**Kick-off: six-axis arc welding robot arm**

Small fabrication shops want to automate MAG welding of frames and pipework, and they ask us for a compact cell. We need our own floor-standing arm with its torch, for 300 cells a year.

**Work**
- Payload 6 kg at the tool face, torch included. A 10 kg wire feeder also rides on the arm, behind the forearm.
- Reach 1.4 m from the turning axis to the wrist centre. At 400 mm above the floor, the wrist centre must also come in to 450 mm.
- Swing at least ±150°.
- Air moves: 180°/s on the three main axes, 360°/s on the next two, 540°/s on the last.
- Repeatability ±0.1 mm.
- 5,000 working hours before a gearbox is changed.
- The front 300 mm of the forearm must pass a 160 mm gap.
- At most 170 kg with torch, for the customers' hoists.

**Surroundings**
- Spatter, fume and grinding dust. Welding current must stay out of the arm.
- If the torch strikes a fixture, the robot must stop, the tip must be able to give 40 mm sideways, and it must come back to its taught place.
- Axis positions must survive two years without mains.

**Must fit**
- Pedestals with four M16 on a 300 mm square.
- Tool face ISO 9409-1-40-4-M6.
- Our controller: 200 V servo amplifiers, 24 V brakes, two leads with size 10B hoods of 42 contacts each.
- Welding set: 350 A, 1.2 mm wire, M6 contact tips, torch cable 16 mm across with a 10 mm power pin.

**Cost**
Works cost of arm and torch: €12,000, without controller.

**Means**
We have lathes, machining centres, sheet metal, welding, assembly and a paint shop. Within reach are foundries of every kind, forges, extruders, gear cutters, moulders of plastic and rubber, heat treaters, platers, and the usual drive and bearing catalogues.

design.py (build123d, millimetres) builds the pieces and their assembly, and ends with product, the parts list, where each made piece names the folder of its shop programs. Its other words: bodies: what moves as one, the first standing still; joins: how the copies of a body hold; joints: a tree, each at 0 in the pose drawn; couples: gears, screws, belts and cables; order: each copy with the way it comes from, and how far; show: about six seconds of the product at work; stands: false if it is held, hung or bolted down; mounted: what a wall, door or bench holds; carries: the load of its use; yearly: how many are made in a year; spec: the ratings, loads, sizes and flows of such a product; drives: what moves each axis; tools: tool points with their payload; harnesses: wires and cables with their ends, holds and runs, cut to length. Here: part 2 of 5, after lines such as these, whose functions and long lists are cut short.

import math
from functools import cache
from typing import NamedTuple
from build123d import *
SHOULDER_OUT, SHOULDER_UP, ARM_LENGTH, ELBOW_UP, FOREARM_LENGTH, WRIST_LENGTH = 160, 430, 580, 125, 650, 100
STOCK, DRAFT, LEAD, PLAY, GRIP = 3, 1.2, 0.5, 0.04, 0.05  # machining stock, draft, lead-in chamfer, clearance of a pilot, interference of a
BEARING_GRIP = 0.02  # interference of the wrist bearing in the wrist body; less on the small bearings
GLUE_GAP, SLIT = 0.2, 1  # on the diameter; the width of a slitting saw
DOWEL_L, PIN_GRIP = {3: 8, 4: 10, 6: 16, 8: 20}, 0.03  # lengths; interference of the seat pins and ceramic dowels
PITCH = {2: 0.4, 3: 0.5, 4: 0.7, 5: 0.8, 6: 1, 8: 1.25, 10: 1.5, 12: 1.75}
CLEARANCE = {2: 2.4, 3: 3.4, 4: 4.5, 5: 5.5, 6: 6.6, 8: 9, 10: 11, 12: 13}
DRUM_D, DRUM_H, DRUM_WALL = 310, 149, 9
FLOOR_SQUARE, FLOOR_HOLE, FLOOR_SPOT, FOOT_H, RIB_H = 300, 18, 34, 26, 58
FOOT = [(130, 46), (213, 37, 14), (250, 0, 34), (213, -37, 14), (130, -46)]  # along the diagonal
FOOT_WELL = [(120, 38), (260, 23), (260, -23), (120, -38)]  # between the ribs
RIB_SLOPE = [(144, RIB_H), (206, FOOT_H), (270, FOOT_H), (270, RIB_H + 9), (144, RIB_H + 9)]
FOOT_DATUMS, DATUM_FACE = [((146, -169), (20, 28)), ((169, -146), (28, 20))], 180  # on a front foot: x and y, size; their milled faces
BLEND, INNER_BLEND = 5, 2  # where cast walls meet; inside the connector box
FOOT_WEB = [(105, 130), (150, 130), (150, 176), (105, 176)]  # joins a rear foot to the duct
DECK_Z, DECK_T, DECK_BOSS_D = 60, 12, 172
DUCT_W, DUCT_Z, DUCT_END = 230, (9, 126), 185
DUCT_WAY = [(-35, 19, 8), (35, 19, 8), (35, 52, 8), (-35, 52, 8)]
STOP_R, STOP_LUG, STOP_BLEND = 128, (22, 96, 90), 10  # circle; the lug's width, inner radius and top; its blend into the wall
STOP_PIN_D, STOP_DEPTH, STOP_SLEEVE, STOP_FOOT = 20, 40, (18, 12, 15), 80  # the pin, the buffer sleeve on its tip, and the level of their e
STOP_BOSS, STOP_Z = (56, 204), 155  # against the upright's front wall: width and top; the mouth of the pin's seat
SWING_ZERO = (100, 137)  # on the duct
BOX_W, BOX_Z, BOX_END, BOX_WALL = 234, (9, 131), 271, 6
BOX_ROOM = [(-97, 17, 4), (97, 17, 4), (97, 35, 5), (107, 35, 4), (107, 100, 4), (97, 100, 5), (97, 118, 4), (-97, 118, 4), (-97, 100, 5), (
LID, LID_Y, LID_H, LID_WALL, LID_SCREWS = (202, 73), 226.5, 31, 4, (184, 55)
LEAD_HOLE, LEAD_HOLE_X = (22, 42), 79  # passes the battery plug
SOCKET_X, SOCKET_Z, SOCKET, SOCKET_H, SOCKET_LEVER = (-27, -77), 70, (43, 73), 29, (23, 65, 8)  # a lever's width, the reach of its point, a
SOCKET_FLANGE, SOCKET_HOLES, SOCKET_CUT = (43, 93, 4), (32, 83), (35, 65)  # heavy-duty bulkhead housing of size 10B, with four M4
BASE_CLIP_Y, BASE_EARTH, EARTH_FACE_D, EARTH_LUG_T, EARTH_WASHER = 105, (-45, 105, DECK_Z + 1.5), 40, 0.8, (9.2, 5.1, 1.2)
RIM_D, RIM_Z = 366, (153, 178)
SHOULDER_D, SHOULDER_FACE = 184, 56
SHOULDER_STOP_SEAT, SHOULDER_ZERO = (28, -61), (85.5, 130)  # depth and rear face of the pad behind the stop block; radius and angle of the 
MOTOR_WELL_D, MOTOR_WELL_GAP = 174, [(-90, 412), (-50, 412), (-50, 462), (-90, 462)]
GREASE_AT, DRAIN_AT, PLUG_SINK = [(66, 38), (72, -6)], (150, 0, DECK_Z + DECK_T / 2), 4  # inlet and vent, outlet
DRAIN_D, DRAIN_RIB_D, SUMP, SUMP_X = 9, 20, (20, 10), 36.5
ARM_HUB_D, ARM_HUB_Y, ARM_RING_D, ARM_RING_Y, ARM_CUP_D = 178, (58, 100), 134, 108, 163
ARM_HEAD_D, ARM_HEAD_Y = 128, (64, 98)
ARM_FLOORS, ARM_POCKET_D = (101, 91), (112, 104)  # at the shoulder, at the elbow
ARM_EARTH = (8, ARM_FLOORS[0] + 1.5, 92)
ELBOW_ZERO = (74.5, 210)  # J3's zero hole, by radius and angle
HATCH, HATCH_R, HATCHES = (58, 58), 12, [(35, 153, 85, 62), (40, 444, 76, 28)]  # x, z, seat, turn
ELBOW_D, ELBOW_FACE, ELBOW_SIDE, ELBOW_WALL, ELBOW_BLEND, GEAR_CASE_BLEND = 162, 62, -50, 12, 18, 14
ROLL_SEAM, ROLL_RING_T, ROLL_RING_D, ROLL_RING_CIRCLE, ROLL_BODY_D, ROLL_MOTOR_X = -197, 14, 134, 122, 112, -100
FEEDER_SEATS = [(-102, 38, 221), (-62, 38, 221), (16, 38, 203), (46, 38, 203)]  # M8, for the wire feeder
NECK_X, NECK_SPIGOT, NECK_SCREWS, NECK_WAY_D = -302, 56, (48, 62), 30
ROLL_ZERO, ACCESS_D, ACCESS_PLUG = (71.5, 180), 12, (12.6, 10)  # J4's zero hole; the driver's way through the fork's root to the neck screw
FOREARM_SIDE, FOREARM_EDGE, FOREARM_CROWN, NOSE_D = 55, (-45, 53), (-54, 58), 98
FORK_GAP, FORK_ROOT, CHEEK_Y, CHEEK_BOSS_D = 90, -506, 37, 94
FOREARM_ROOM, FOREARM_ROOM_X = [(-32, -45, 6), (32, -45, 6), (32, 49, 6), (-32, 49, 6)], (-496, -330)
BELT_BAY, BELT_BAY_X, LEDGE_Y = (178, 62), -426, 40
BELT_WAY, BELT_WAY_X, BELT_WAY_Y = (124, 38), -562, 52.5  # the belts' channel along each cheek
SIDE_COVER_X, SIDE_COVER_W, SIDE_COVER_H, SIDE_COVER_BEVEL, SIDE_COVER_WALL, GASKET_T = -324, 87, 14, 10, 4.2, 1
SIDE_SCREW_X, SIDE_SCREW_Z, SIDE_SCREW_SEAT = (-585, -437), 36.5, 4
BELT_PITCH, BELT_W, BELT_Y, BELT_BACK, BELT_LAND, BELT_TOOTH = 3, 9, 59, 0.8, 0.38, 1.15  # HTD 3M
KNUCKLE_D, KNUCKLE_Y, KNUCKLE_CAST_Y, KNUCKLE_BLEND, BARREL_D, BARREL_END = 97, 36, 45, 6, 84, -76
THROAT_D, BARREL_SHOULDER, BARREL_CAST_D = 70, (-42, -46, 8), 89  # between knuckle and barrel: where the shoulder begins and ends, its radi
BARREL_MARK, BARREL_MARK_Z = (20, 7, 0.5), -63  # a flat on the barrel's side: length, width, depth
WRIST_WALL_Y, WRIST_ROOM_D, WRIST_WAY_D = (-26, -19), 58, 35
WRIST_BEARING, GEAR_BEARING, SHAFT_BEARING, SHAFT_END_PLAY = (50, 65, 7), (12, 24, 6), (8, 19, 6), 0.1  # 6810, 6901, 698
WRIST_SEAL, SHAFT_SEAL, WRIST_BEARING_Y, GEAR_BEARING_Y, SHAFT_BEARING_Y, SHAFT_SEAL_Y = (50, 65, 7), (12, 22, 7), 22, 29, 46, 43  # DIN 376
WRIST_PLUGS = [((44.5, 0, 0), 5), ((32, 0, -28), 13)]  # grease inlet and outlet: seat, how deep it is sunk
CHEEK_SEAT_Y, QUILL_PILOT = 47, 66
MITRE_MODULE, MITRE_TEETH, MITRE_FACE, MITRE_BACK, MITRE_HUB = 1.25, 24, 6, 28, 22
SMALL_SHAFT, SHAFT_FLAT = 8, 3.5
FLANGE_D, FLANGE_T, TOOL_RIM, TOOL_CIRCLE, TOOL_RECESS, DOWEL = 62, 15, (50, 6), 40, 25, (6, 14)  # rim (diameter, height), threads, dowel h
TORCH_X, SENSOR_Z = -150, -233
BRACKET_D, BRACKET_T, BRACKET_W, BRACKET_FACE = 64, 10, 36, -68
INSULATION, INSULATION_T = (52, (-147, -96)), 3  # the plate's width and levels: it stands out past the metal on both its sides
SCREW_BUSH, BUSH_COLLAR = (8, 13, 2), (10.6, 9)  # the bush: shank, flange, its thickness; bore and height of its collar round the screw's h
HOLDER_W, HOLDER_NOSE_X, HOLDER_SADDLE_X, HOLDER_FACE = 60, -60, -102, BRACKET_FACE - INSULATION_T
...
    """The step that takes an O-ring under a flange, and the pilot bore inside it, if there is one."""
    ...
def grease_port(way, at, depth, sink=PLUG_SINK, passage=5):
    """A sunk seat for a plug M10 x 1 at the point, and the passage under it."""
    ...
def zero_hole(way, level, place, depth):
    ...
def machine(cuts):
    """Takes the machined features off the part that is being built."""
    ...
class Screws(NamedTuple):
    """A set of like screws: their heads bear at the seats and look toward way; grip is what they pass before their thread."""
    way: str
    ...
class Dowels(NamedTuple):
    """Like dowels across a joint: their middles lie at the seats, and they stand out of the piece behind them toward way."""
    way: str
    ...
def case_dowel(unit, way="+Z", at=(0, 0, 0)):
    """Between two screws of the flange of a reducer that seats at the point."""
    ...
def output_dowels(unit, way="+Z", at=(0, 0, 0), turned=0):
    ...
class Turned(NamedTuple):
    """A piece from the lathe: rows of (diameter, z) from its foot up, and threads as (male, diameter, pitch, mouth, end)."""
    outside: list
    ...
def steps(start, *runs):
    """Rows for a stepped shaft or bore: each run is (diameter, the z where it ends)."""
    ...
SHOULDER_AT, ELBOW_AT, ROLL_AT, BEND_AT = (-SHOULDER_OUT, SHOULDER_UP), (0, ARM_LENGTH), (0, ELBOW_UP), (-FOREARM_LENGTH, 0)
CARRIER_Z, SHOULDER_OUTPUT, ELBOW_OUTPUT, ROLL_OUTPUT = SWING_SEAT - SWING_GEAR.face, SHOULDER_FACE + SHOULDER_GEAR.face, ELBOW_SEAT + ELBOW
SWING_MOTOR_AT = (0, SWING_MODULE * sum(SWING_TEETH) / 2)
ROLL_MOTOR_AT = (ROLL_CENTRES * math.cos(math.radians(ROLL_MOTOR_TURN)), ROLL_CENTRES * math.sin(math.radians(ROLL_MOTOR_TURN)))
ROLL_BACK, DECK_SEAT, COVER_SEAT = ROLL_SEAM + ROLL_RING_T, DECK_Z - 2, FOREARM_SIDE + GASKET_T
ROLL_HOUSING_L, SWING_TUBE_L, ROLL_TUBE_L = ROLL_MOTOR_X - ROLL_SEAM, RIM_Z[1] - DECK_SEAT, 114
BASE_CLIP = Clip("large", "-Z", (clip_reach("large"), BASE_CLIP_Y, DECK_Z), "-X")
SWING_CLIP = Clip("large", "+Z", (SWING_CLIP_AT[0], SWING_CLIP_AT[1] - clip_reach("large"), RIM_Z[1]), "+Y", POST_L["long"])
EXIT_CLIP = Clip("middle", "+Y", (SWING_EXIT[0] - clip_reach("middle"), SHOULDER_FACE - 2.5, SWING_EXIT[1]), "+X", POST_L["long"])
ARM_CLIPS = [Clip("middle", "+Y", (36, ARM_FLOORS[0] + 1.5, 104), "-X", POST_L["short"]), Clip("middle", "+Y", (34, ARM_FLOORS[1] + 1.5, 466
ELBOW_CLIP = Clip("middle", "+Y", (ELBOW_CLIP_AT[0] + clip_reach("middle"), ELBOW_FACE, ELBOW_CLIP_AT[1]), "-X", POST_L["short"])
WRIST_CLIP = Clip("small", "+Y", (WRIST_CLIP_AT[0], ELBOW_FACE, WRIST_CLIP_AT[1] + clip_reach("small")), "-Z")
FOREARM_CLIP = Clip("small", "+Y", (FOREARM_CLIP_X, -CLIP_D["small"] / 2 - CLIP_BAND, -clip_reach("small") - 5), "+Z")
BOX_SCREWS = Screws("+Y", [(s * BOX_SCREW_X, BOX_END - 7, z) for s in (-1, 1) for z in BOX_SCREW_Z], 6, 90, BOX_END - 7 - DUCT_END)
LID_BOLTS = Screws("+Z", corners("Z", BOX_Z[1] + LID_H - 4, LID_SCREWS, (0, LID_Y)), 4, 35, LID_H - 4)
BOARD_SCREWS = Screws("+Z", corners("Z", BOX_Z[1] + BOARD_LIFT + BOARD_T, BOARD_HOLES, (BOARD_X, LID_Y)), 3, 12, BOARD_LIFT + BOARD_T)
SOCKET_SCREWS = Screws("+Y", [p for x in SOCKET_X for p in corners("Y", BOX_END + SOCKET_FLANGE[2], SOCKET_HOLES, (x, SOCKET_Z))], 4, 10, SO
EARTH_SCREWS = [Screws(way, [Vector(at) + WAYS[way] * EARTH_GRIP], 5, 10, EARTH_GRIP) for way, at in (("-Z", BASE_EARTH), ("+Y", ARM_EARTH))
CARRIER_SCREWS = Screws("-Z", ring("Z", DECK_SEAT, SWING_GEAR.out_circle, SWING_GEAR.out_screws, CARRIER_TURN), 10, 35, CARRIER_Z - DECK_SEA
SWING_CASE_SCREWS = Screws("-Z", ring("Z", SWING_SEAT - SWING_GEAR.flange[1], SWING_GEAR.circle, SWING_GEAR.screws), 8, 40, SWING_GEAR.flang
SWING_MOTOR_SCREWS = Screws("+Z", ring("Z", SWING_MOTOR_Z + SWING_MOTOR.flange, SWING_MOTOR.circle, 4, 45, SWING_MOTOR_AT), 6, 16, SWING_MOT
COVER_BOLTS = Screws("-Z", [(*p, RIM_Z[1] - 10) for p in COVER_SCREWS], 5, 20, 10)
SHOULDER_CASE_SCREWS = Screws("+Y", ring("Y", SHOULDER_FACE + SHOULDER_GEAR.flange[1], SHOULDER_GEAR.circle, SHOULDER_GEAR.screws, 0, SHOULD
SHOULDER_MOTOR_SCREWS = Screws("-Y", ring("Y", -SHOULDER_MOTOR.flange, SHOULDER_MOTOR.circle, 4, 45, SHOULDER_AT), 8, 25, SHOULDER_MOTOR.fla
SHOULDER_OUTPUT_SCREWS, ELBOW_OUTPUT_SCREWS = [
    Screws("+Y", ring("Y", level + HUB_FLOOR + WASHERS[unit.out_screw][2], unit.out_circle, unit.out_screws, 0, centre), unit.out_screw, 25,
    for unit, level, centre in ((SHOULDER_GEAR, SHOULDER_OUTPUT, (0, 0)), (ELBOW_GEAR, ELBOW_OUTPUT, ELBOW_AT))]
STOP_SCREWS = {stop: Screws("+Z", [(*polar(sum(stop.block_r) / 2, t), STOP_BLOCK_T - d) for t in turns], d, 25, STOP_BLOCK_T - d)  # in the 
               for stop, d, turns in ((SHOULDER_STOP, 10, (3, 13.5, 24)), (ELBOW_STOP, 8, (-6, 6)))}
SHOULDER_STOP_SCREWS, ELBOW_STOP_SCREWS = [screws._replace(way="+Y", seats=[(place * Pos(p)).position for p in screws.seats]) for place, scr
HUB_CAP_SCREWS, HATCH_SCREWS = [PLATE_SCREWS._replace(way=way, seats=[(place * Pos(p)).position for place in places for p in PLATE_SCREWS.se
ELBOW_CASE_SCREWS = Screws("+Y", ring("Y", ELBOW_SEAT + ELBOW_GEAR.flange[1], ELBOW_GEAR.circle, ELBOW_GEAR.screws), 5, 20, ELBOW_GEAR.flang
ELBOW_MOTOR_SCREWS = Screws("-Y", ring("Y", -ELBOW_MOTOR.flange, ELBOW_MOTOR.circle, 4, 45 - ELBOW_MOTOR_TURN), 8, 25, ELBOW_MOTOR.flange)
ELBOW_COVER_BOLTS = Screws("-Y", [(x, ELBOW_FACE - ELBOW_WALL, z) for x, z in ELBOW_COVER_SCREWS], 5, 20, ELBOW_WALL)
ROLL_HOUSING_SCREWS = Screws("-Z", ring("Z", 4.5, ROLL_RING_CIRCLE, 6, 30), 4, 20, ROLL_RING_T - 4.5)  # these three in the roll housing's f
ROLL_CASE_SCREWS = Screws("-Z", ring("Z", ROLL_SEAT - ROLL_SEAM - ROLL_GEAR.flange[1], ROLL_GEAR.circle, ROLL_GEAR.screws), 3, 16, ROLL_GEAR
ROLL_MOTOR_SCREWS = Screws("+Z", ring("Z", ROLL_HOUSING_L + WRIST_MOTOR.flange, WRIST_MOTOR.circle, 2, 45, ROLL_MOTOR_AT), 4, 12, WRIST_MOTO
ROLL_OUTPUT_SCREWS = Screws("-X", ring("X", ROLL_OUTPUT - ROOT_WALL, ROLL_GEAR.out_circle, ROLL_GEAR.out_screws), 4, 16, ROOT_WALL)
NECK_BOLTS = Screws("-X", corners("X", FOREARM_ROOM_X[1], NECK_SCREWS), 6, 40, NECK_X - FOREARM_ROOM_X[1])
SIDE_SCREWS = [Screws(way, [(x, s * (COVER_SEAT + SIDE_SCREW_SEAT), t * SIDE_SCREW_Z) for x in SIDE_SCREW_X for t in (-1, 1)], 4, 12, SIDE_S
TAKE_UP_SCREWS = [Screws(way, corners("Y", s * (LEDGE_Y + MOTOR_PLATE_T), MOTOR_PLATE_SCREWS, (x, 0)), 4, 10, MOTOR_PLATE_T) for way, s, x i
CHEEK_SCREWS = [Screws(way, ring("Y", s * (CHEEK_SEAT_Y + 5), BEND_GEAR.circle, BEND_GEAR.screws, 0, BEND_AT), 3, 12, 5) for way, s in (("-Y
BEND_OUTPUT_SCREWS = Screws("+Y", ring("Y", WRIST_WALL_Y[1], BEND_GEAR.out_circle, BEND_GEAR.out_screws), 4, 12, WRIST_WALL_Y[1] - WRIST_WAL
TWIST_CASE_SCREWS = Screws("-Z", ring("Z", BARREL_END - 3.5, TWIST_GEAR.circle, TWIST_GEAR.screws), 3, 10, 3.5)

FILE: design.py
FLANGE_TURNS = (0, 68, 112, 180, 248, 292)  # between the tool's threads and dowels
FLANGE_SCREWS = Screws("+Z", [p for t in FLANGE_TURNS for p in ring("Z", 4.5, TWIST_GEAR.out_circle, 1, t)], 4, 10, 4.5)
BRACKET_SCREWS = Screws("-Z", ring("Z", -WRIST_LENGTH - 3.5, TOOL_CIRCLE, 4, 45), 6, 12, 3.5)
HOLDER_SCREWS = Screws("+X", [(BRACKET_FACE + BRACKET_T + SCREW_BUSH[2], s * HOLDER_SCREW_Y, HOLDER_SCREW_Z) for s in (-1, 1)], 6, 25, SCREW_BUSH[2] + BRACKET_T + INSULATION_T)
SENSOR_SCREWS = Screws("+X", [(TORCH_X + SENSOR_D / 2 + 36, 0, z) for z in SENSOR_SCREW_Z], 6, 45, 36)
CAP_SCREWS = Screws("+Z", ring("Z", SENSOR_H + CAP_SCREW_SEAT, SENSOR_CIRCLE, 3), 4, 55, CAP_SCREW_SEAT)
RETAINER_SCREWS = Screws("+Z", ring("Z", SENSOR_H + RETAINER_T, SENSOR_CIRCLE, 3, 60), 4, 12, RETAINER_T)  # driven while a press holds the spring down
CAP_TOP, CAP_RIM = SENSOR_H + CAP_H, SENSOR_H + CAP_H - CAP_LID_T
CAP_LID_SCREWS = Screws("+Z", ring("Z", CAP_RIM + CAP_LID_RIM, CAP_LID_CIRCLE, 2 * len(CAP_SLOT_TURNS), CAP_SLOT_TURNS[0]), 3, 12, CAP_LID_RIM)
BLOCK_Z, COLLAR_Z = SWASH_FOOT - BUSH_FLOOR - BLOCK_L / 2, TORCH_BODY_Z[0] - TORCH_STUB
CORE_TOP, BUSH_L = BLOCK_Z - BLOCK_L / 2 + BLOCK_SOCKET - LEAD, BUSH_FLOOR + BLOCK_L / 2
POWER_SCREWS = Screws("+X", [(JAW_SCREW[0], s * JAW_SCREW[1], s * (BLOCK_L - JAW_L) / 2) for s in (-1, 1)], 4, 12, JAW_SCREW[0] - SLIT / 2)  # in the block's frame
SHOULDER_PLUG_AT, ELBOW_PLUG_AT = (-SHOULDER_OUT, 9, SHOULDER_UP + SHOULDER_D / 2 - 3), (0, 8, 3 - ELBOW_D / 2)
HUB_PLUGS_AT = [(0, y - PLUG_SINK, z) for y, z in zip(ARM_FLOORS, (0, ARM_LENGTH))]
ROLL_PLUGS_AT = ring("Z", ROLL_HOUSING_L, 56, 4)[:2]

# A pilot or one round dowel centres each joint, and one diamond pin clocks it: the flats leave room along the radius
SWING_DOWEL, CARRIER_DOWEL = case_dowel(SWING_GEAR, "-Z", (0, 0, SWING_SEAT)), output_dowels(SWING_GEAR, "-Z", (0, 0, SWING_SEAT), CARRIER_TURN)
SHOULDER_DOWEL, SHOULDER_OUTPUT_DOWEL = case_dowel(SHOULDER_GEAR, "+Y", (-SHOULDER_OUT, SHOULDER_FACE, SHOULDER_UP)), output_dowels(SHOULDER_GEAR, "+Y", (0, SHOULDER_FACE, 0))
ELBOW_DOWEL, ELBOW_OUTPUT_DOWEL = case_dowel(ELBOW_GEAR, "+Y", (0, ELBOW_SEAT, 0)), output_dowels(ELBOW_GEAR, "+Y", (0, ELBOW_SEAT, ARM_LENGTH))
ROLL_DOWEL, ROLL_OUTPUT_DOWEL = case_dowel(ROLL_GEAR, "-Z", (0, 0, ROLL_SEAT - ROLL_SEAM)), output_dowels(ROLL_GEAR, "-X", (ROLL_SEAT, 0, 0))
BEND_DOWEL, BEND_OUTPUT_DOWEL = case_dowel(BEND_GEAR, "+Y", (-FOREARM_LENGTH, -CHEEK_SEAT_Y, 0)), output_dowels(BEND_GEAR, "+Y", (0, -CHEEK_SEAT_Y, 0))
TWIST_DOWEL, FLANGE_DOWEL = case_dowel(TWIST_GEAR, "-Z", (0, 0, BARREL_END)), output_dowels(TWIST_GEAR, "+Z", (0, 0, -TWIST_GEAR.face))
ROLL_HOUSING_DOWEL = Dowels("+Z", ring("Z", ROLL_RING_T, ROLL_RING_CIRCLE, 1, 180), 4)
NECK_DOWEL = Dowels("-X", [(NECK_X, -math.hypot(*NECK_SCREWS) / 2, 0)], 6)
HOLDER_DOWELS = Dowels("+X", [(HOLDER_FACE + INSULATION_T / 2, s * HOLDER_DOWEL_Y, HOLDER_DOWEL_Z) for s in (-1, 1)], 6)
SENSOR_DOWEL = Dowels("+X", [(SENSOR_D / 2 + 2.5, 0, sum(SENSOR_SCREW_Z) / 2 - SENSOR_Z)], 6)
SEAT_DOWEL = Dowels("+Z", ring("Z", SEAT_Z[0], (SEAT_D + SEAT_BORE) / 2, 1, 180), 3)
NECK_KEYS = Dowels("-Z", ring("Z", COLLAR_Z, NECK_KEY_CIRCLE, 3)[1:], 3)
WRIST_ZERO = polar(BEND_GEAR.circle / 2, 67.5)  # J5's pin passes the reducer's flange and the cheek; J6's stands in a gauge on the tool flange's dowels

DRAIN_HOLES = holes("drill", "-Z", ring("Z", DECK_Z, 250, 4, 45), CLEARANCE[6], DECK_T + 1)
BASE_CUTS = [
    *face("-Z", (0, 0, 0), (370, 370)), *recess("-Z", SWING_GEAR.output, DECK_SEAT - STOCK, DECK_SEAT), *bore("-Z", SWING_TUBE_SEAT, DECK_SEAT, CARRIER_Z + 1),
    *BASE_CLIP.tapped(), *recess("-Z", EARTH_FACE_D, DECK_Z, BASE_EARTH[2], BASE_EARTH[:2]), *EARTH_SCREWS[0].tapped(),
    *bore("+Z", SWING_GEAR.output, CARRIER_Z + 4, CARRIER_Z), *ring_seat("+Z", "Carrier", CARRIER_Z), *CARRIER_SCREWS.clear(True), *CARRIER_DOWEL.ahead(),
    *pocket("+Z", SUMP, CARRIER_Z, DRAIN_AT[2] - SUMP[1] / 2, (SUMP_X, 0), 4.2), *grease_port("+X", DRAIN_AT, DRAIN_AT[0] - SUMP_X - SUMP[0] / 2 + 3, passage=DRAIN_D), *zero_hole("+Z", DUCT_Z[1], SWING_ZERO, 8),
    *[c for s in (-1, 1) for size, centre in (((44, 14), (s * FOOT_DATUMS[0][0][0], -DATUM_FACE - 7)), ((14, 44), (s * (DATUM_FACE + 7), FOOT_DATUMS[1][0][1]))) for c in pocket("-Z", size, 0, FOOT_H + 1, centre, 6.5)],
    *holes("spot", "+Z", corners("Z", FOOT_H, (FLOOR_SQUARE, FLOOR_SQUARE)), FLOOR_SPOT, 1.5), *holes("drill", "-Z", corners("Z", 0, (FLOOR_SQUARE, FLOOR_SQUARE)), FLOOR_HOLE, FOOT_H + 1),
    *face("+Y", (0, DUCT_END, sum(DUCT_Z) / 2), (DUCT_W + 10, 130)), *BOX_SCREWS.tapped()]
BOX_CUTS = [
    *face("-Y", (0, DUCT_END, sum(BOX_Z) / 2), (BOX_W + 10, 135)), *BOX_SCREWS.clear(True), *BOX_SCREWS.counterbore(7), *SOCKET_SCREWS.tapped(),
    *[c for x in SOCKET_X for c in pocket("+Y", SOCKET_CUT, BOX_END, BOX_END - BOX_WALL - 1, (x, SOCKET_Z), 4.5)],
    *face("+Z", (0, LID_Y, BOX_Z[1]), (BOX_W + 10, 100)), *LID_BOLTS.tapped(), *BOARD_SCREWS.tapped(), *pocket("+Z", LEAD_HOLE, BOX_Z[1], BOX_Z[1] - 16, (LEAD_HOLE_X, LID_Y), 6.5)]
LID_CUTS = [*face("-Z", (0, LID_Y, BOX_Z[1]), (LID[0] + 10, LID[1] + 10)), *LID_BOLTS.counterbore(4), *LID_BOLTS.clear()]
TURRET_CUTS = [
    *recess("-Z", SWING_GEAR.rim + 12, SWING_SEAT - STOCK, SWING_SEAT, cored=170), *bore("-Z", SWING_GEAR.body, SWING_SEAT, SWING_CHAMBER - STOCK, cored=170),
    *recess("-Z", SWING_GEAR.body - 2, SWING_CHAMBER - STOCK, SWING_CHAMBER), *bore("-Z", SWING_SEAL[1], SWING_CHAMBER, SWING_CHAMBER + SWING_SEAL[2]),
    *recess("-Z", SWING_SEAL[0] + 2, SWING_CHAMBER + SWING_SEAL[2], RIM_Z[1] + 1), *SWING_CASE_SCREWS.tapped(), *COVER_BOLTS.counterbore(RIM_Z[1] - RIM_Z[0] - COVER_BOLTS.grip), *COVER_BOLTS.clear(),
    *holes("spot", "-Z", [(-STOP_R, 0, RIM_Z[0])], STOP_PIN_D + 4, STOP_Z - RIM_Z[0]), *holes("ream", "-Z", [(-STOP_R, 0, STOP_Z)], STOP_PIN_D, STOP_DEPTH),
    *SWING_DOWEL.behind(), *zero_hole("+Z", RIM_Z[1], (SWING_ZERO[1], -SWING_ZERO[0]), RIM_Z[1] - RIM_Z[0] + 1),
    *SHOULDER_DOWEL.behind(), *SHOULDER_STOP_SCREWS.tapped(), *zero_hole("+Y", SHOULDER_FACE, polar(*SHOULDER_ZERO, SHOULDER_AT), 8),
    *pocket("+Z", (SWING_MOTOR.side + 6,) * 2, RIM_Z[1], SWING_MOTOR_Z, SWING_MOTOR_AT, 10.5), *ring_seat("+Z", "Swing", SWING_MOTOR_Z, SWING_MOTOR_AT, pilot_to=SWING_MOTOR_Z - 5),
    *recess("-Z", 38, SWING_CHAMBER, SWING_MOTOR_Z, SWING_MOTOR_AT), *SWING_MOTOR_SCREWS.tapped(), *SWING_CLIP.tapped(), *holes("tap", "+Z", [(*p, RIM_Z[1]) for p in GREASE_AT], 10, RIM_Z[1] - SWING_CHAMBER, 1),
    *recess("+Y", 2 * SHOULDER_STOP.block_r[1] + 6, SHOULDER_FACE + STOCK, SHOULDER_FACE, SHOULDER_AT, 120), *bore("+Y", SHOULDER_GEAR.body, SHOULDER_FACE, 14, SHOULDER_AT, 100), *SHOULDER_CASE_SCREWS.tapped(),
    *recess("-Y", MOTOR_WELL_D - 4, -STOCK, 0, SHOULDER_AT, 100), *ring_seat("-Y", "Motor", 0, SHOULDER_AT, 100, 15), *SHOULDER_MOTOR_SCREWS.tapped(), *grease_port("+Z", SHOULDER_PLUG_AT, 37),
    *holes("spot", "+Y", [Vector(EXIT_CLIP.foot) + (0, 3, 0)], 14, 3), *EXIT_CLIP.tapped()]
COVER_CUTS = [*face("-Z", (25, 48, RIM_Z[1]), (320, 280)), *COVER_BOLTS.tapped()]
ARM_CUTS = [
    *recess("-Y", ARM_CUP_D, ARM_HUB_Y[0], SHOULDER_OUTPUT - 4), *bore("-Y", SHOULDER_GEAR.output, SHOULDER_OUTPUT - 4, SHOULDER_OUTPUT),
    *bore("-Y", ELBOW_GEAR.output, ARM_HEAD_Y[0], ELBOW_OUTPUT, ELBOW_AT), *SHOULDER_OUTPUT_SCREWS.clear(True), *ELBOW_OUTPUT_SCREWS.clear(True),
    *[c for x, z, y, _ in HATCHES for c in recess("-Y", 76, y - 10, y, (x, z)) + recess("-Y", 28, y, ARM_FLOORS[0] + 4, (x, z))], *HATCH_SCREWS.tapped(),
    *[c for y, z in zip(ARM_FLOORS, (0, ARM_LENGTH)) for c in recess("+Y", ARM_POCKET_D[1] - 1, y + STOCK, y, (0, z))],
    *ring_seat("-Y", "Hub", SHOULDER_OUTPUT), *ring_seat("-Y", "Hub", ELBOW_OUTPUT, ELBOW_AT), *[c for at in HUB_PLUGS_AT for c in grease_port("+Y", at, 18)],
    *recess("+Y", EARTH_FACE_D, ARM_EARTH[1] + 2, ARM_EARTH[1], ARM_EARTH[::2]), *EARTH_SCREWS[1].tapped(),
    *SHOULDER_OUTPUT_SCREWS.washer_seats(ARM_FLOORS[0] - SHOULDER_OUTPUT - HUB_FLOOR), *ELBOW_OUTPUT_SCREWS.washer_seats(ARM_FLOORS[1] - ELBOW_OUTPUT - HUB_FLOOR), *HUB_CAP_SCREWS.tapped(),
    *SHOULDER_OUTPUT_DOWEL.ahead(), *ELBOW_OUTPUT_DOWEL.ahead(),
    *zero_hole("-Y", ARM_HUB_Y[0], polar(*SHOULDER_ZERO), ARM_HUB_Y[1] - ARM_HUB_Y[0] + 1), *zero_hole("-Y", ARM_HEAD_Y[0], polar(*ELBOW_ZERO, ELBOW_AT), ELBOW_STOP.lug_y[1] - ARM_HEAD_Y[0] + 1),
    *[c for clip in ARM_CLIPS for c in holes("spot", "+Y", [Vector(clip.foot) + (0, 10, 0)], 14, 10) + clip.tapped()]]
ELBOW_CUTS = [
    *face("+Y", (-52, ELBOW_FACE, 76), (280, 330)), *recess("+Y", ELBOW_GEAR.rim + 2, ELBOW_FACE, ELBOW_SEAT, cored=100), *bore("+Y", ELBOW_GEAR.body, ELBOW_SEAT, 10, cored=100), *ELBOW_CASE_SCREWS.tapped(),
    *ELBOW_COVER_BOLTS.clear(True), *ELBOW_CLIP.tapped(), *WRIST_CLIP.tapped(), *ELBOW_DOWEL.behind(), *ELBOW_STOP_SCREWS.tapped(), *zero_hole("+Y", ELBOW_FACE, polar(*ELBOW_ZERO), 8),
    *recess("-Y", MOTOR_WELL_D - 4, -STOCK, 0, cored=100), *ring_seat("-Y", "Motor", 0, cored=100, pilot_to=11), *ELBOW_MOTOR_SCREWS.tapped(),
    *recess("-X", ROLL_RING_D + 10, ROLL_BACK - STOCK, ROLL_BACK, ROLL_AT, 100), *bore("-X", ROLL_BODY_D, ROLL_BACK, ROLL_BACK + 28, ROLL_AT, 100),
    *holes("tap", "-X", ring("X", ROLL_BACK, ROLL_RING_CIRCLE, 6, 30, ROLL_AT), 4, 12), *zero_hole("-X", ROLL_BACK, polar(*ROLL_ZERO, ROLL_AT), 10),
    *Dowels("+X", [(ROLL_BACK, p.X, ELBOW_UP + p.Y) for p in ROLL_HOUSING_DOWEL.seats], ROLL_HOUSING_DOWEL.d).ahead(),
    *grease_port("-Z", ELBOW_PLUG_AT, 26), *holes("spot", "+Z", [Vector(p) + (0, 0, 12) for p in FEEDER_SEATS], 18, 12), *holes("tap", "+Z", FEEDER_SEATS, 8, 14)]
ROOT_CUTS = [
    *face("+X", (ROLL_SEAM - 1, 0, 0), (165, 165)), *bore("+X", ROLL_GEAR.output, ROLL_SEAM - 1, ROLL_OUTPUT), *ring_seat("+X", "Roll", ROLL_OUTPUT),
    *holes("ream", "+X", [(ROLL_OUTPUT, 0, 0)], ROLL_TUBE_SEAT, 14), *ROLL_OUTPUT_SCREWS.clear(True), *ROLL_OUTPUT_DOWEL.ahead(), *NECK_DOWEL.behind(), *zero_hole("+X", ROLL_SEAM - 1, polar(*ROLL_ZERO), 18),
    *face("-X", (NECK_X, 0, 0), (110, 110)), *bore("-X", NECK_SPIGOT, NECK_X, NECK_X + 20, cored=48), *recess("-X", NECK_SPIGOT - 1, ROLL_OUTPUT - ROOT_WALL - 2, ROLL_OUTPUT - ROOT_WALL), *NECK_BOLTS.tapped()]
FOREARM_CUTS = [
    *[c for way, s in (("-Y", -1), ("+Y", 1)) for c in [*face(way, (-505, s * FOREARM_SIDE, 0), (400, 112)), *pocket(way, BELT_BAY, s * FOREARM_SIDE, s * LEDGE_Y, (BELT_BAY_X, 0), 8.5),
                                                        *pocket(way, BELT_WAY, s * FOREARM_SIDE, s * BELT_WAY_Y, (BELT_WAY_X, 0), 8.5), *recess(way, BEND_GEAR.rim + 1, s * FOREARM_SIDE, s * CHEEK_SEAT_Y, BEND_AT, 54)]],
    *recess("-Y", BEND_GEAR.body + 2 * LEAD, -CHEEK_SEAT_Y, LEAD - CHEEK_SEAT_Y, BEND_AT, 54), *recess("-Y", BEND_GEAR.body - 0.4, LEAD - CHEEK_SEAT_Y, 1 + STOCK - CHEEK_Y, BEND_AT, 54),
    *bore("-Y", CHEEK_BOSS_D + 4, -CHEEK_Y, CHEEK_Y, BEND_AT, BEND_GEAR.body, "undercut"),
    *bore("+Y", BEND_GEAR.body, 1 - CHEEK_Y, -CHEEK_SEAT_Y, BEND_AT, kind="line"), *bore("+Y", QUILL_PILOT, CHEEK_SEAT_Y, CHEEK_Y - 1, BEND_AT, 54),
    *[c for screws in TAKE_UP_SCREWS + CHEEK_SCREWS for c in screws.tapped()], *FOREARM_CLIP.tapped(),
    *[c for screws in SIDE_SCREWS for c in holes("tap", screws.way, screws.at(-screws.grip), screws.d, FOREARM_SIDE - FORK_GAP / 2)],
    *BEND_DOWEL.ahead(), *zero_hole("-Y", -CHEEK_SEAT_Y, (WRIST_ZERO[0] - FOREARM_LENGTH, WRIST_ZERO[1]), CHEEK_SEAT_Y - CHEEK_Y + 1),
    *face("+X", (NECK_X + 4, 0, 0), (104, 104)), *spigot("+X", NECK_SPIGOT - PLAY, NECK_X + 4, NECK_X, 104), *NECK_BOLTS.clear(True), *NECK_DOWEL.ahead()]
ACCESS_HOLES = holes("drill", "-X", corners("X", FORK_ROOT - 14, NECK_SCREWS), ACCESS_D, FOREARM_ROOM_X[0] - FORK_ROOT + 15)

WRIST_CUTS = [
    *[c for way, s in (("-Y", -1), ("+Y", 1)) for c in recess(way, KNUCKLE_D + 2, s * (KNUCKLE_CAST_Y + 2), s * KNUCKLE_Y)],
    *recess("-Y", BEND_GEAR.body + 2, -KNUCKLE_Y, WRIST_WALL_Y[0] - 2), *bore("-Y", BEND_GEAR.output, WRIST_WALL_Y[0] - 2, WRIST_WALL_Y[0]), *BEND_OUTPUT_SCREWS.clear(True),
    *bore("+Y", WRIST_BEARING[1] - BEARING_GRIP, KNUCKLE_Y, WRIST_BEARING_Y, cored=48), *recess("+Y", WRIST_ROOM_D, WRIST_BEARING_Y, WRIST_WALL_Y[1], cored=20),
    *BEND_OUTPUT_DOWEL.reamed("-Y", WRIST_WALL_Y[0], 8), *TWIST_DOWEL.behind(), *zero_hole("-Y", -KNUCKLE_Y, WRIST_ZERO, 8), *zero_hole("-Z", BARREL_END, WRIST_ZERO, 8),
    *[c for at, sink in WRIST_PLUGS for c in grease_port("+X", at, 18, sink)],
    *spigot("-Z", BARREL_D, BARREL_END, BARREL_SHOULDER[1] + 1, BARREL_CAST_D + 2), *pocket("+Y", BARREL_MARK[:2], BARREL_CAST_D / 2, BARREL_D / 2 - BARREL_MARK[2], (0, BARREL_MARK_Z), 3.2),
    *face("-Z", (0, 0, BARREL_END), (95, 95)), *bore("-Z", TWIST_GEAR.body, BARREL_END, BARREL_END - TWIST_GEAR.span[0] + 1, cored=34), *TWIST_CASE_SCREWS.tapped()]

SWING_TUBE = Turned([*steps(-4, (56, 0), (SWING_TUBE_SEAT + GRIP, 16), (SWING_SEAL[0], SWING_TUBE_L - SWING_TUBE_NOSE[1])), (SWING_TUBE_NOSE[0], SWING_TUBE_L)], steps(-4, (34, SWING_TUBE_L)), edge=1)
ROLL_TUBE = Turned([*steps(-3, (28, 0), (ROLL_TUBE_SEAT + GRIP, 9)), *steps(ROOT_WALL, (ROLL_SEAL[0], ROLL_TUBE_L - ROLL_TUBE_NOSE[1])), (ROLL_TUBE_NOSE[0], ROLL_TUBE_L)], steps(-3, (17, ROLL_TUBE_L)))
SWING_PINION = Turned(steps(0, (26, 11), (SWING_MODULE * (SWING_TEETH[0] + 2), 25)), steps(0, (SWING_MOTOR.shaft, 25)), edge=0.3)
ROLL_PINION = Turned(steps(0, (18, 10), (ROLL_MODULE * (ROLL_TEETH[0] + 2), 20)), steps(0, (SMALL_SHAFT, 20)), edge=0.3)
ROLL_WHEEL = Turned(steps(-2, (41, 17), (ROLL_MODULE * (ROLL_TEETH[1] + 2), 25)), steps(-2, (ROLL_INPUT[0], 0), (22, 25)), edge=0.3)
ROLL_HOUSING = Turned(steps(0, (ROLL_RING_D, ROLL_RING_T), (ROLL_BODY_D - 3 * PLAY, ROLL_HOUSING_L)),
                      steps(0, (ROLL_GEAR.rim + 2, ROLL_SEAT - ROLL_SEAM), (ROLL_GEAR.body, ROLL_CHAMBER - ROLL_SEAM), (24, ROLL_HOUSING_L - ROLL_SEAL[2]), (ROLL_SEAL[1], ROLL_HOUSING_L)))
# The wrist bearing's inner ring slides on the quill and floats along it; the J5 reducer alone locates the wrist.
QUILL = Turned(steps(WRIST_BEARING_Y, (WRIST_BEARING[0] - BEARING_GRIP, CHEEK_Y), (QUILL_PILOT - PLAY, CHEEK_SEAT_Y), (BEND_GEAR.rim, 52)),
               steps(WRIST_BEARING_Y, (MITRE_HUB + 8, GEAR_BEARING_Y), (GEAR_BEARING[1] + BEARING_GRIP / 2, GEAR_BEARING_Y + GEAR_BEARING[2]), (SHAFT_SEAL[1], SHAFT_SEAL_Y),
                     (16, SHAFT_BEARING_Y - SHAFT_END_PLAY), (SHAFT_BEARING[1] + BEARING_GRIP / 2, 52)))
STOP_PIN = Turned(steps(0, (STOP_SLEEVE[1] - GLUE_GAP, STOP_SLEEVE[2]), (STOP_PIN_D + PLAY, STOP_Z + STOP_DEPTH - STOP_FOOT)), [], edge=1)
# The shaft steps down toward the pulley, so each bearing touches only its own seat. Both are pressed by their inner rings up to a shoulder, and slide in the quill.
CROSS_SHAFT = Turned([*steps(12, (SMALL_SHAFT - 0.01, MITRE_BACK), (GEAR_BEARING[0] + 3, GEAR_BEARING_Y), (GEAR_BEARING[0] + BEARING_GRIP / 4, GEAR_BEARING_Y + GEAR_BEARING[2]), (SHAFT_SEAL[0] - PLAY, SHAFT_BEARING_Y - 2)),
                      (SMALL_SHAFT + 2.5, SHAFT_BEARING_Y), *steps(SHAFT_BEARING_Y, (SMALL_SHAFT + BEARING_GRIP / 4, 52), (SMALL_SHAFT - 0.01, 65))], [], edge=0.3)
TOOL_FLANGE = Turned(steps(-1.5, (FLANGE_D, FLANGE_T - TOOL_RIM[1]), (TOOL_RIM[0], FLANGE_T)), steps(-1.5, (TWIST_GEAR.output, 0), (TOOL_RECESS, FLANGE_T)))
SENSOR_HOUSING = Turned(steps(SENSOR_FOOT, BOOT_SEAT[:2], (BOOT_SEAT[2], BOOT_Z[1]), (SENSOR_D, SENSOR_H)), steps(SENSOR_FOOT, (SEAT_BORE, SEAT_Z[0]), (SEAT_D, SEAT_Z[1]), (SENSOR_BORE, SENSOR_H)))
SEAT_RING = Turned(steps(SEAT_Z[0], (SEAT_D + GRIP, SEAT_Z[1])), steps(SEAT_Z[0], (SEAT_BORE, SEAT_Z[1])))
SWASH_SHAFT = Turned(steps(SWASH_FOOT, (TORCH_BORE - PLAY, TORCH_BODY_Z[1]), (SWASH_HUB, SWASH_Z[0]), (SWASH_D, SWASH_Z[1])), steps(SWASH_FOOT, (BUSH_D - 6, TORCH_BODY_Z[1] - 4), (SWASH_BORE, SWASH_Z[1])))
SENSOR_SLEEVE = Turned(steps(SWASH_Z[1], (SENSOR_BORE - 0.06, SLEEVE_TOP)), steps(SWASH_Z[1], (RETAINER_HOLE, SWASH_Z[1] + SLEEVE_FLOOR), (SPRING[0] + 1, SLEEVE_TOP)), edge=0.3)
SENSOR_CAP = Turned([(CAP_D - 3, SENSOR_H), (CAP_D, SENSOR_H + 1.5), (CAP_D, CAP_RIM)], steps(SENSOR_H, (SENSOR_D - 0.6, SENSOR_H + RETAINER_T), (CAP_BORE, CAP_RIM)))
SENSOR_LID = Turned(steps(CAP_RIM, (CAP_D, CAP_RIM + CAP_LID_RIM), (CAP_BOSS_D, CAP_TOP)), steps(CAP_RIM, (CAP_MOUTH, CAP_TOP)))
BOOT_INSIDE = [*steps(BOOT_Z[0], (BOOT_LIP, BOOT_Z[0] + 1.5)), (TORCH_BODY_D, BOOT_Z[0] + 2), *steps(SENSOR_FOOT, BOOT_SEAT[:2], (BOOT_SEAT[2], BOOT_Z[1]))]
BOOT_OUTSIDE = [(BOOT_D, BOOT_Z[0]), (SENSOR_D, BOOT_Z[1])]
TORCH_BODY = Turned(steps(COLLAR_Z, (NUT_THREAD, -72), (NUT_THREAD - 2.4, TORCH_BODY_Z[0]), (TORCH_BODY_D + 4, -63), (TORCH_BODY_D, TORCH_BODY_Z[1])),
                    steps(COLLAR_Z, (NECK_D + 0.1, NECK_TOP + 1), (14, BLOCK_Z - BUSH_L), (BUSH_D, SWASH_FOOT), (TORCH_BORE, TORCH_BODY_Z[1])), ((True, NUT_THREAD, 1.5, COLLAR_Z, -72),))
BLOCK_MOUTH = [*steps(BLOCK_L / 2 - BLOCK_SOCKET, (CORE_D, GAS_GROOVE[0]), (CORE_D + 1.6 * GAS_CORD, GAS_GROOVE[1]), (CORE_D, BLOCK_L / 2 - LEAD)), (CORE_D + 2 * LEAD, BLOCK_L / 2)]
POWER_BLOCK = Turned([(BLOCK_D - 0.1 - 2 * LEAD, -BLOCK_L / 2), *steps(LEAD - BLOCK_L / 2, (BLOCK_D - 0.1, BLOCK_L / 2 - LEAD)), (BLOCK_D - 0.1 - 2 * LEAD, BLOCK_L / 2)],
                     [*[(d, -z) for d, z in BLOCK_MOUTH[::-1]], *steps(-BLOCK_MOUTH[0][1], (NIPPLE_D, NIPPLE_L - BLOCK_MOUTH[0][1]), (NIPPLE_D - 1, BLOCK_MOUTH[0][1])), *BLOCK_MOUTH], edge=0)
BLOCK_BUSH = Turned(steps(0, (BUSH_D - 0.1, BUSH_L)), steps(0, (BLOCK_D, BLOCK_L / 2), (CORE_D + 0.5, BUSH_L)), edge=0.3)
FUNNEL_L = (FUNNEL[0] - FUNNEL[1]) / 2 / math.tan(math.radians(FUNNEL[2] / 2))
LINER_NIPPLE = Turned(steps(0, (NIPPLE_D - 0.1, NIPPLE_L)), [*steps(0, (LINER[0], NIPPLE_SOCKET), (FUNNEL[1], NIPPLE_L - FUNNEL_L)), (FUNNEL[0], NIPPLE_L)], edge=0.3)
NECK_NUT = Turned([(22, -NUT_L), (22, 2 - NUT_L), (NUT_D, 15 - NUT_L), (NUT_D, -NUT_COLLAR[1] - 2), *steps(-NUT_COLLAR[1], (NUT_COLLAR[0], 0))],
                  steps(-NUT_L, (NECK_D + 0.5, -22), (NUT_THREAD - 1.5, -18), (NUT_THREAD, 0)), ((False, NUT_THREAD, 1.5, 0, -18),))
NECK_COLLAR = Turned(steps(COLLAR_Z - COLLAR[1], (COLLAR[0], COLLAR_Z)), steps(COLLAR_Z - COLLAR[1], (NECK_D + 0.1, COLLAR_Z)), edge=0.3)
TIP_HOLDER = Turned(steps(28, (CORE_THREAD[0], 33.5), (6.6, CORE_END), (CORE_D, 44), (9, TIP_SEAT)), [*steps(28, (4.5, 44)), *steps(44.4, (LINER_SEAT, 48), (5, 50.5), (6, TIP_SEAT))],
                    ((True, *CORE_THREAD[:2], 28, 33.5), (False, 6, PITCH[6], TIP_SEAT, 50.5)), 0.3)
NOZZLE_HOLDER = Turned(steps(0, (NOZZLE_D, NOZZLE_Z[0]), (HOLDER_THREAD[0] - 1.4, 20.5), (HOLDER_THREAD[0], INSULATOR_END - LEAD)), steps(0, (NECK_D + 0.1, NECK_SOCKET), (NECK_D - 2 * NECK_WALL, INSULATOR_END - LEAD)),
                       ((True, *HOLDER_THREAD, INSULATOR_END - LEAD, 20.5),))
# Nozzle and sleeve touch no other metal, so a bridge of spatter leads nowhere.
SLEEVE_FOOT, ROLLED_TO = NOZZLE_Z[0] + INSULATOR_RIM, NOZZLE_Z[0] + INSULATOR_RIM + INSULATOR_GROOVE[1]
NOZZLE_SLEEVE = Turned(steps(SLEEVE_FOOT, (NOZZLE_D, NOZZLE_Z[1])), steps(SLEEVE_FOOT, (INSULATOR_D, INSULATOR_END), (NOZZLE_THREAD[0] - NOZZLE_THREAD[1], NOZZLE_FOOT - 2), (NOZZLE_THREAD[0], NOZZLE_Z[1])),
                       ((False, *NOZZLE_THREAD, NOZZLE_Z[1], NOZZLE_FOOT - 2),), 0)
GAS_NOZZLE = Turned([*steps(NOZZLE_FOOT, (NOZZLE_THREAD[0], 53.5), (NOZZLE_THREAD[0] - 1.6, NOZZLE_Z[1]), (22, 58)), *steps(71, (16, 73), (17, NOZZLE_Z[2]))],
                    [*steps(NOZZLE_FOOT, (16, NOZZLE_Z[1])), *steps(64, (13.5, NOZZLE_Z[2]))], ((True, *NOZZLE_THREAD, NOZZLE_FOOT, 53.5),), 0.3)

SWING_PINION_CUTS = holes("tap", "-X", [(-13, 0, 5.5)], 5, 6)
ROLL_PINION_CUTS = holes("tap", "+X", [(9, 0, 5)], 4, 6)
ROLL_HOUSING_CUTS = [*ROLL_HOUSING_SCREWS.counterbore(4.5), *ROLL_HOUSING_SCREWS.clear(), *ROLL_CASE_SCREWS.tapped(),
                     *ring_seat("+Z", "Roll", ROLL_HOUSING_L, ROLL_MOTOR_AT, pilot_to=ROLL_HOUSING_L - 27), *ROLL_MOTOR_SCREWS.tapped(),
                     *ROLL_DOWEL.behind(), *ROLL_HOUSING_DOWEL.reamed("-Z", 0, ROLL_RING_T), *holes("tap", "+Z", ROLL_PLUGS_AT, 10, ROLL_MOTOR_X - ROLL_CHAMBER, 1)]
QUILL_CUTS = holes("drill", "+Z", ring("Z", 52, BEND_GEAR.circle, BEND_GEAR.screws), CLEARANCE[3], 6)
CROSS_SHAFT_CUTS = [c for z in (23, BELT_Y) for c in pocket("+X", (16, 7), SMALL_SHAFT / 2, SHAFT_FLAT, (0, z), 3.2)]
TOOL_FLANGE_CUTS = [*FLANGE_SCREWS.counterbore(FLANGE_T - 4.5), *FLANGE_SCREWS.clear(), *holes("tap", "+Z", ring("Z", FLANGE_T, TOOL_CIRCLE, 4, 45), 6, FLANGE_T + 2),
                    *holes("ream", "+Z", ring("Z", FLANGE_T, TOOL_CIRCLE, 2, 90), DOWEL[0], FLANGE_T + 1), *FLANGE_DOWEL.ahead()]
BRACKET_CUTS = [*BRACKET_SCREWS.counterbore(6.5), *BRACKET_SCREWS.clear(), *holes("ream", "-Z", ring("Z", -WRIST_LENGTH - BRACKET_T, TOOL_CIRCLE, 2, 90), DOWEL[0], BRACKET_T + 1),
                *holes("drill", "-X", HOLDER_SCREWS.at(INSULATION_T - HOLDER_SCREWS.grip), SCREW_BUSH[0] + 0.4, BRACKET_T + 1), *HOLDER_DOWELS.reamed("-X", BRACKET_FACE, 7, PIN_GRIP)]
INSULATION_CUTS = [c for points, d in ((HOLDER_SCREWS.seats, SCREW_BUSH[0] + 0.4), (HOLDER_DOWELS.seats, HOLDER_DOWELS.d + 0.1)) for c in holes("drill", "+Z", [(*p[1:], INSULATION_T) for p in points], d, INSULATION_T + 1)]
HOLDER_CUTS = [*HOLDER_SCREWS.tapped(), *SENSOR_SCREWS.counterbore(18), *SENSOR_SCREWS.clear(), *HOLDER_DOWELS.reamed("+X", HOLDER_FACE, 7),
               *holes("spot", "+X", [(HOLDER_NOSE_X, 0, sum(SENSOR_SCREW_Z) / 2)], 11, HOLDER_NOSE_X - HOLDER_SADDLE_X), *holes("ream", "+X", [(HOLDER_SADDLE_X, 0, sum(SENSOR_SCREW_Z) / 2)], SENSOR_DOWEL.d, 13),
               *[c for way, s in (("+Y", 1), ("-Y", -1)) for c in pocket(way, (36, HOLDER_GROOVE[1]), s * HOLDER_WING_W / 2, s * (HOLDER_WING_W / 2 - HOLDER_GROOVE[2]), (HOLDER_WING_X[0] + 9, HOLDER_GROOVE[0]), 4.2)]]
SEAT_PINS = [Rot(0, 0, 120 * k) * seat("+X", SEAT_PIN_FOOT, 0, SEAT_Z[1] - VEE_DEPTH + SEAT_PIN[0] / math.sqrt(2)) for k in range(3)]
SEAT_CUTS = [*[Cut("vee", "+Z", Vector(0, 0, SEAT_Z[1]), (12, SEAT_D / 2 + 2), VEE_DEPTH, 120 * k) for k in range(len(SEAT_PINS))], *SEAT_DOWEL.ahead()]
SEAT_PIN_HOLE = holes("ream", "+X", [(SWASH_HUB / 2, 0, SEAT_PINS[0].position.Z)], SEAT_PIN[0] - PIN_GRIP, 8)
SWASH_CUTS = holes("sink", "+X", [(TORCH_BORE / 2, 0, z) for z in BODY_SCREW_Z], DIMPLE_D, DIMPLE_D / 2 - 0.1)
RETAINER_CUTS = holes("tap", "+Z", [(*SWITCH_AT, RETAINER_T)], SWITCH[0], RETAINER_T + 1, SWITCH_PITCH)
SENSOR_CUTS = [*CAP_SCREWS.tapped(), *RETAINER_SCREWS.tapped(), *holes("tap", "+X", [(SENSOR_D / 2, 0, z - SENSOR_Z) for z in SENSOR_SCREW_Z], 6, 12),
               *SENSOR_DOWEL.reamed("+X", SENSOR_D / 2, 6), *SEAT_DOWEL.reamed("-Z", SENSOR_FOOT, 5)]
CAP_CUTS = [*holes("spot", "+Z", [(*SWITCH_AT, CAP_RIM)], CAP_POCKET[0], CAP_RIM - SENSOR_H - RETAINER_T + 1), *holes("spot", "+Z", [(SENSOR_SOCKET_X, 0, CAP_RIM)], *CAP_POCKET),
            *holes("tap", "+Z", CAP_LID_SCREWS.at(-CAP_LID_RIM), CAP_LID_SCREWS.d, CAP_RIM - CAP_SLOT_Z - CAP_SLOT[1] / 2),
            *holes("spot", "-Z", RETAINER_SCREWS.seats, 8, 5), *CAP_SCREWS.counterbore(CAP_H - CAP_LID_T - CAP_SCREW_SEAT), *holes("drill", "-Z", CAP_SCREWS.at(RETAINER_T - CAP_SCREW_SEAT), CLEARANCE[4], CAP_SCREW_SEAT)]
CAP_SLOT_CUTS = [c for way, s in (("+X", 1), ("-X", -1)) for c in pocket(way, CAP_SLOT[:2], s * CAP_D / 2, s * (CAP_D / 2 - CAP_SLOT[2]), (0, CAP_SLOT_Z), 3.2)]
CAP_LID_CUTS = [*holes("spot", "-Z", [(SENSOR_SOCKET_X, 0, CAP_RIM)], PANEL_NUT_ROOM, CAP_LID_T - PANEL_T), *holes("drill", "-Z", [(SENSOR_SOCKET_X, 0, CAP_TOP - PANEL_T)], PANEL_THREAD[0] + 0.2, PANEL_T + 1),
                *CAP_LID_SCREWS.clear(True)]
TORCH_BODY_CUTS = [*holes("tap", "+X", [(TORCH_BODY_D / 2, 0, z) for z in BODY_SCREW_Z], BODY_SCREW[0], 10), *NECK_KEYS.behind(),
                   *holes("spot", "+X", [(TORCH_BODY_D / 2, y, BLOCK_Z + z) for _, y, z in POWER_SCREWS.seats], KEY_SLEEVE[0] + GLUE_GAP, 19),
                   *holes("spot", "+X", [(TORCH_BODY_D / 2, 0, BLOCK_Z)], *SPANNER_HOLE)]  # a second pin spanner holds against the nut here
POWER_BLOCK_CUTS = [*holes("spot", "+X", POWER_SCREWS.at(BLOCK_D / 2 - JAW_SCREW[0]), KEY_SLEEVE[0] + GLUE_GAP, BLOCK_D / 2 - JAW_SCREW[0]), *POWER_SCREWS.clear(),
                    *holes("tap", "+X", POWER_SCREWS.at(-POWER_SCREWS.grip - SLIT), POWER_SCREWS.d, BLOCK_D / 2 - 1.5),
                    *[c for s in (-1, 1) for c in slit("+X", (0, s * CORE_D, s * ((BLOCK_L + JAW_SAWS[0]) / 2 - JAW_L - 0.9 * SLIT)), JAW_SAWS[0], 90 * s)
                      + slit("+Z", (0, s * (JAW_SAWS[1] / 2 - JAW_BACK), s * ((BLOCK_L - SLIT) / 2 - JAW_L)), JAW_SAWS[1], 90 * s)]]
BLOCK_BUSH_CUTS = holes("spot", "+X", [(BUSH_D / 2, *POWER_SCREWS.seats[1][1:])], KEY_SLEEVE[0] + GLUE_GAP, 10)
NIPPLE_CUTS = [c for way, s in (("+X", 1), ("-X", -1)) for c in pocket(way, (NIPPLE_D + 4, NIPPLE_L + 4), s * NIPPLE_D / 2, s * NIPPLE_FLATS / 2, (0, NIPPLE_L / 2), 3.2)]
NUT_CUTS = holes("spot", "-X", [(-NUT_D / 2, 0, NUT_HOLE_Z)], *SPANNER_HOLE)  # for a pin spanner
COLLAR_CUTS = NECK_KEYS.reamed("+Z", COLLAR_Z, COLLAR[1] - 1)
GAS_HOLES = [c for way, z in zip(("+X", "-X"), GAS_HOLE_Z) for c in holes("drill", way, [WAYS[way] * CORE_D / 2 + Vector(0, 0, z)], GAS_HOLE, 3.3)]
TIP_HOLDER_CUTS = [c for way, s in (("+X", 1), ("-X", -1)) for c in pocket(way, (14, 5), s * 4.5, s * 4, (0, 47.5), 2.2)]  # flats for an 8 mm spanner
STOP_CUTS = {stop: screws.counterbore(screws.d) + screws.clear() for stop, screws in STOP_SCREWS.items()}
SIDE_COVER_SPOTS = [(x + FOREARM_LENGTH, s * SIDE_SCREW_Z) for x in SIDE_SCREW_X for s in (-1, 1)]
SIDE_COVER_CUTS = [*face("-Z", (140, 0, 0), (385, 95), 2), *holes("spot", "+Z", [(*p, SIDE_COVER_H) for p in SIDE_COVER_SPOTS], 9, SIDE_COVER_H - SIDE_SCREW_SEAT),
                   *holes("drill", "-Z", [(*p, 0) for p in SIDE_COVER_SPOTS], CLEARANCE[4], SIDE_SCREW_SEAT + 1)]
ELBOW_COVER_CUTS = [*face("-Y", (-62, ELBOW_FACE, 140), (260, 170)), *ELBOW_COVER_BOLTS.tapped()]


# ======== Castings: the skin with its stock, less the cored room, less the machining

def cast(skin, room, cuts):
    with BuildPart() as casting:
        add(skin)
        add(room, mode=CUT)
        machine(cuts)
    return casting.part


def sector(radii, half, inset=0):
    """Part of a ring about +x; its ends lie inset from the radial lines at the half angle."""
    apex = (inset / math.sin(math.radians(half)), 0)
    with BuildSketch() as sketch:
        add(outline([apex, *[polar(2 * radii[1], side * half, apex) for side in (-1, 1)]]))
        Circle(radii[1], mode=KEEP)
        Circle(radii[0], mode=CUT)
    return sketch.sketch


def between(width, span, radius):
    return oblong((width, span[1] - span[0]), (0, sum(span) / 2), radius)


@cache
def base_skin():
    with BuildPart() as foot:
        prism("Z", FOOT, -STOCK, RIB_H, 2)
        prism("Y", RIB_SLOPE, -60, 60, mode=CUT)
        prism("Z", FOOT_WELL, RIB_H + 1, FOOT_H, 2, mode=CUT)
    with BuildPart() as well:
        drum("Z", DRUM_D - 2 * DRUM_WALL - 4, DRUM_H, DECK_Z + DECK_T, draft=1.5)
        prism("Z", between(STOP_LUG[0], (STOP_LUG[1], DRUM_D / 2), 8), DECK_Z + DECK_T, STOP_LUG[2], DRAFT, mode=CUT)
        fillet([e for e in well.edges().filter_by_position(Axis.Z, DECK_Z + DECK_T + 1, STOP_LUG[2] - 1) if e.center().Y > STOP_R], STOP_BLEND)
        drum("Z", DECK_BOSS_D, DECK_Z + DECK_T, CARRIER_Z + 4, draft=10, mode=CUT)
        fillet(well.faces().sort_by(Axis.Z)[0].edges(), BLEND)
    with BuildPart() as base:
        drum("Z", DRUM_D, -STOCK, DRUM_H, draft=1)
        with PolarLocations(0, 4, 45):
            add(foot.part)
        fillet([edge for edge in base.edges(Select.NEW) if edge.center().Z > 0], BLEND)
        for side in (-1, 1):
            prism("Z", [(side * x, y) for x, y in FOOT_WEB], -STOCK, FOOT_H, 2)
            for (x, y), size in FOOT_DATUMS:
                prism("Z", oblong(size, (side * x, y), 2), -STOCK, FOOT_H, 2)
        prism("Y", between(DUCT_W, DUCT_Z, 4), 60, DUCT_END + STOCK)
        drum("Z", DRUM_D - 2 * DRUM_WALL, -STOCK, DECK_Z, draft=2, mode=CUT)
        add(well.part, mode=CUT)
        drum("Z", SWING_GEAR.output - 2, DECK_Z, DECK_SEAT - STOCK, draft=10)
        fillet(base.edges().filter_by(GeomType.CIRCLE).filter_by_position(Axis.Z, DECK_Z - 0.01, DECK_Z + 0.01), BLEND)
        drum("X", DRAIN_RIB_D, SWING_GEAR.output / 2 - 5, DRUM_D / 2 - 6, (0, DRAIN_AT[2]))
    return base.part


@cache
def base_room():
    with BuildPart() as room:
        prism("Y", BOX_ROOM, 100, DUCT_END + 20)
        drum("Z", DRUM_D, 0, DRUM_H, mode=CUT)
        prism("Y", DUCT_WAY, 130, DUCT_END)
    return room.part

def make_base():
    return cast(base_skin(), base_room(), DRAIN_HOLES + BASE_CUTS)


@cache
def connector_box_skin():
    with BuildPart() as box:
        prism("Y", between(BOX_W + 2, (BOX_Z[0] - 1, BOX_Z[1] + STOCK), 5), DUCT_END - STOCK, BOX_END, 1)
        fillet(box.faces().sort_by(Axis.Y)[-1].edges(), 3)
        prism("Y", BOX_ROOM, DUCT_END - STOCK, BOX_END - BOX_WALL, 1, mode=CUT)
        fillet(box.faces().filter_by(Axis.Y).sort_by(Axis.Y)[-2].edges(), INNER_BLEND)
    return box.part


def make_connector_box():
    with BuildPart() as box:
        add(connector_box_skin())
        machine(BOX_CUTS)
    return box.part


@cache
def battery_lid_skin():
    foot, top = BOX_Z[1] - STOCK, BOX_Z[1] + LID_H
    with BuildPart() as lid:
        prism("Z", oblong(LID, (0, LID_Y), 5), foot, top, DRAFT)
        fillet(lid.faces().sort_by(Axis.Z)[-1].edges(), 2)
        prism("Z", oblong(LID, (0, LID_Y), 8), foot, top - LID_WALL, DRAFT, LID_WALL, CUT)
        for x, y, _ in oblong(LID_SCREWS, (0, LID_Y)):
            drum("Z", 14, top - LID_WALL, foot, (x, y), DRAFT)
    return lid.part


def make_battery_lid():
    with BuildPart() as lid:
        add(battery_lid_skin())
        machine(LID_CUTS)
    return lid.part
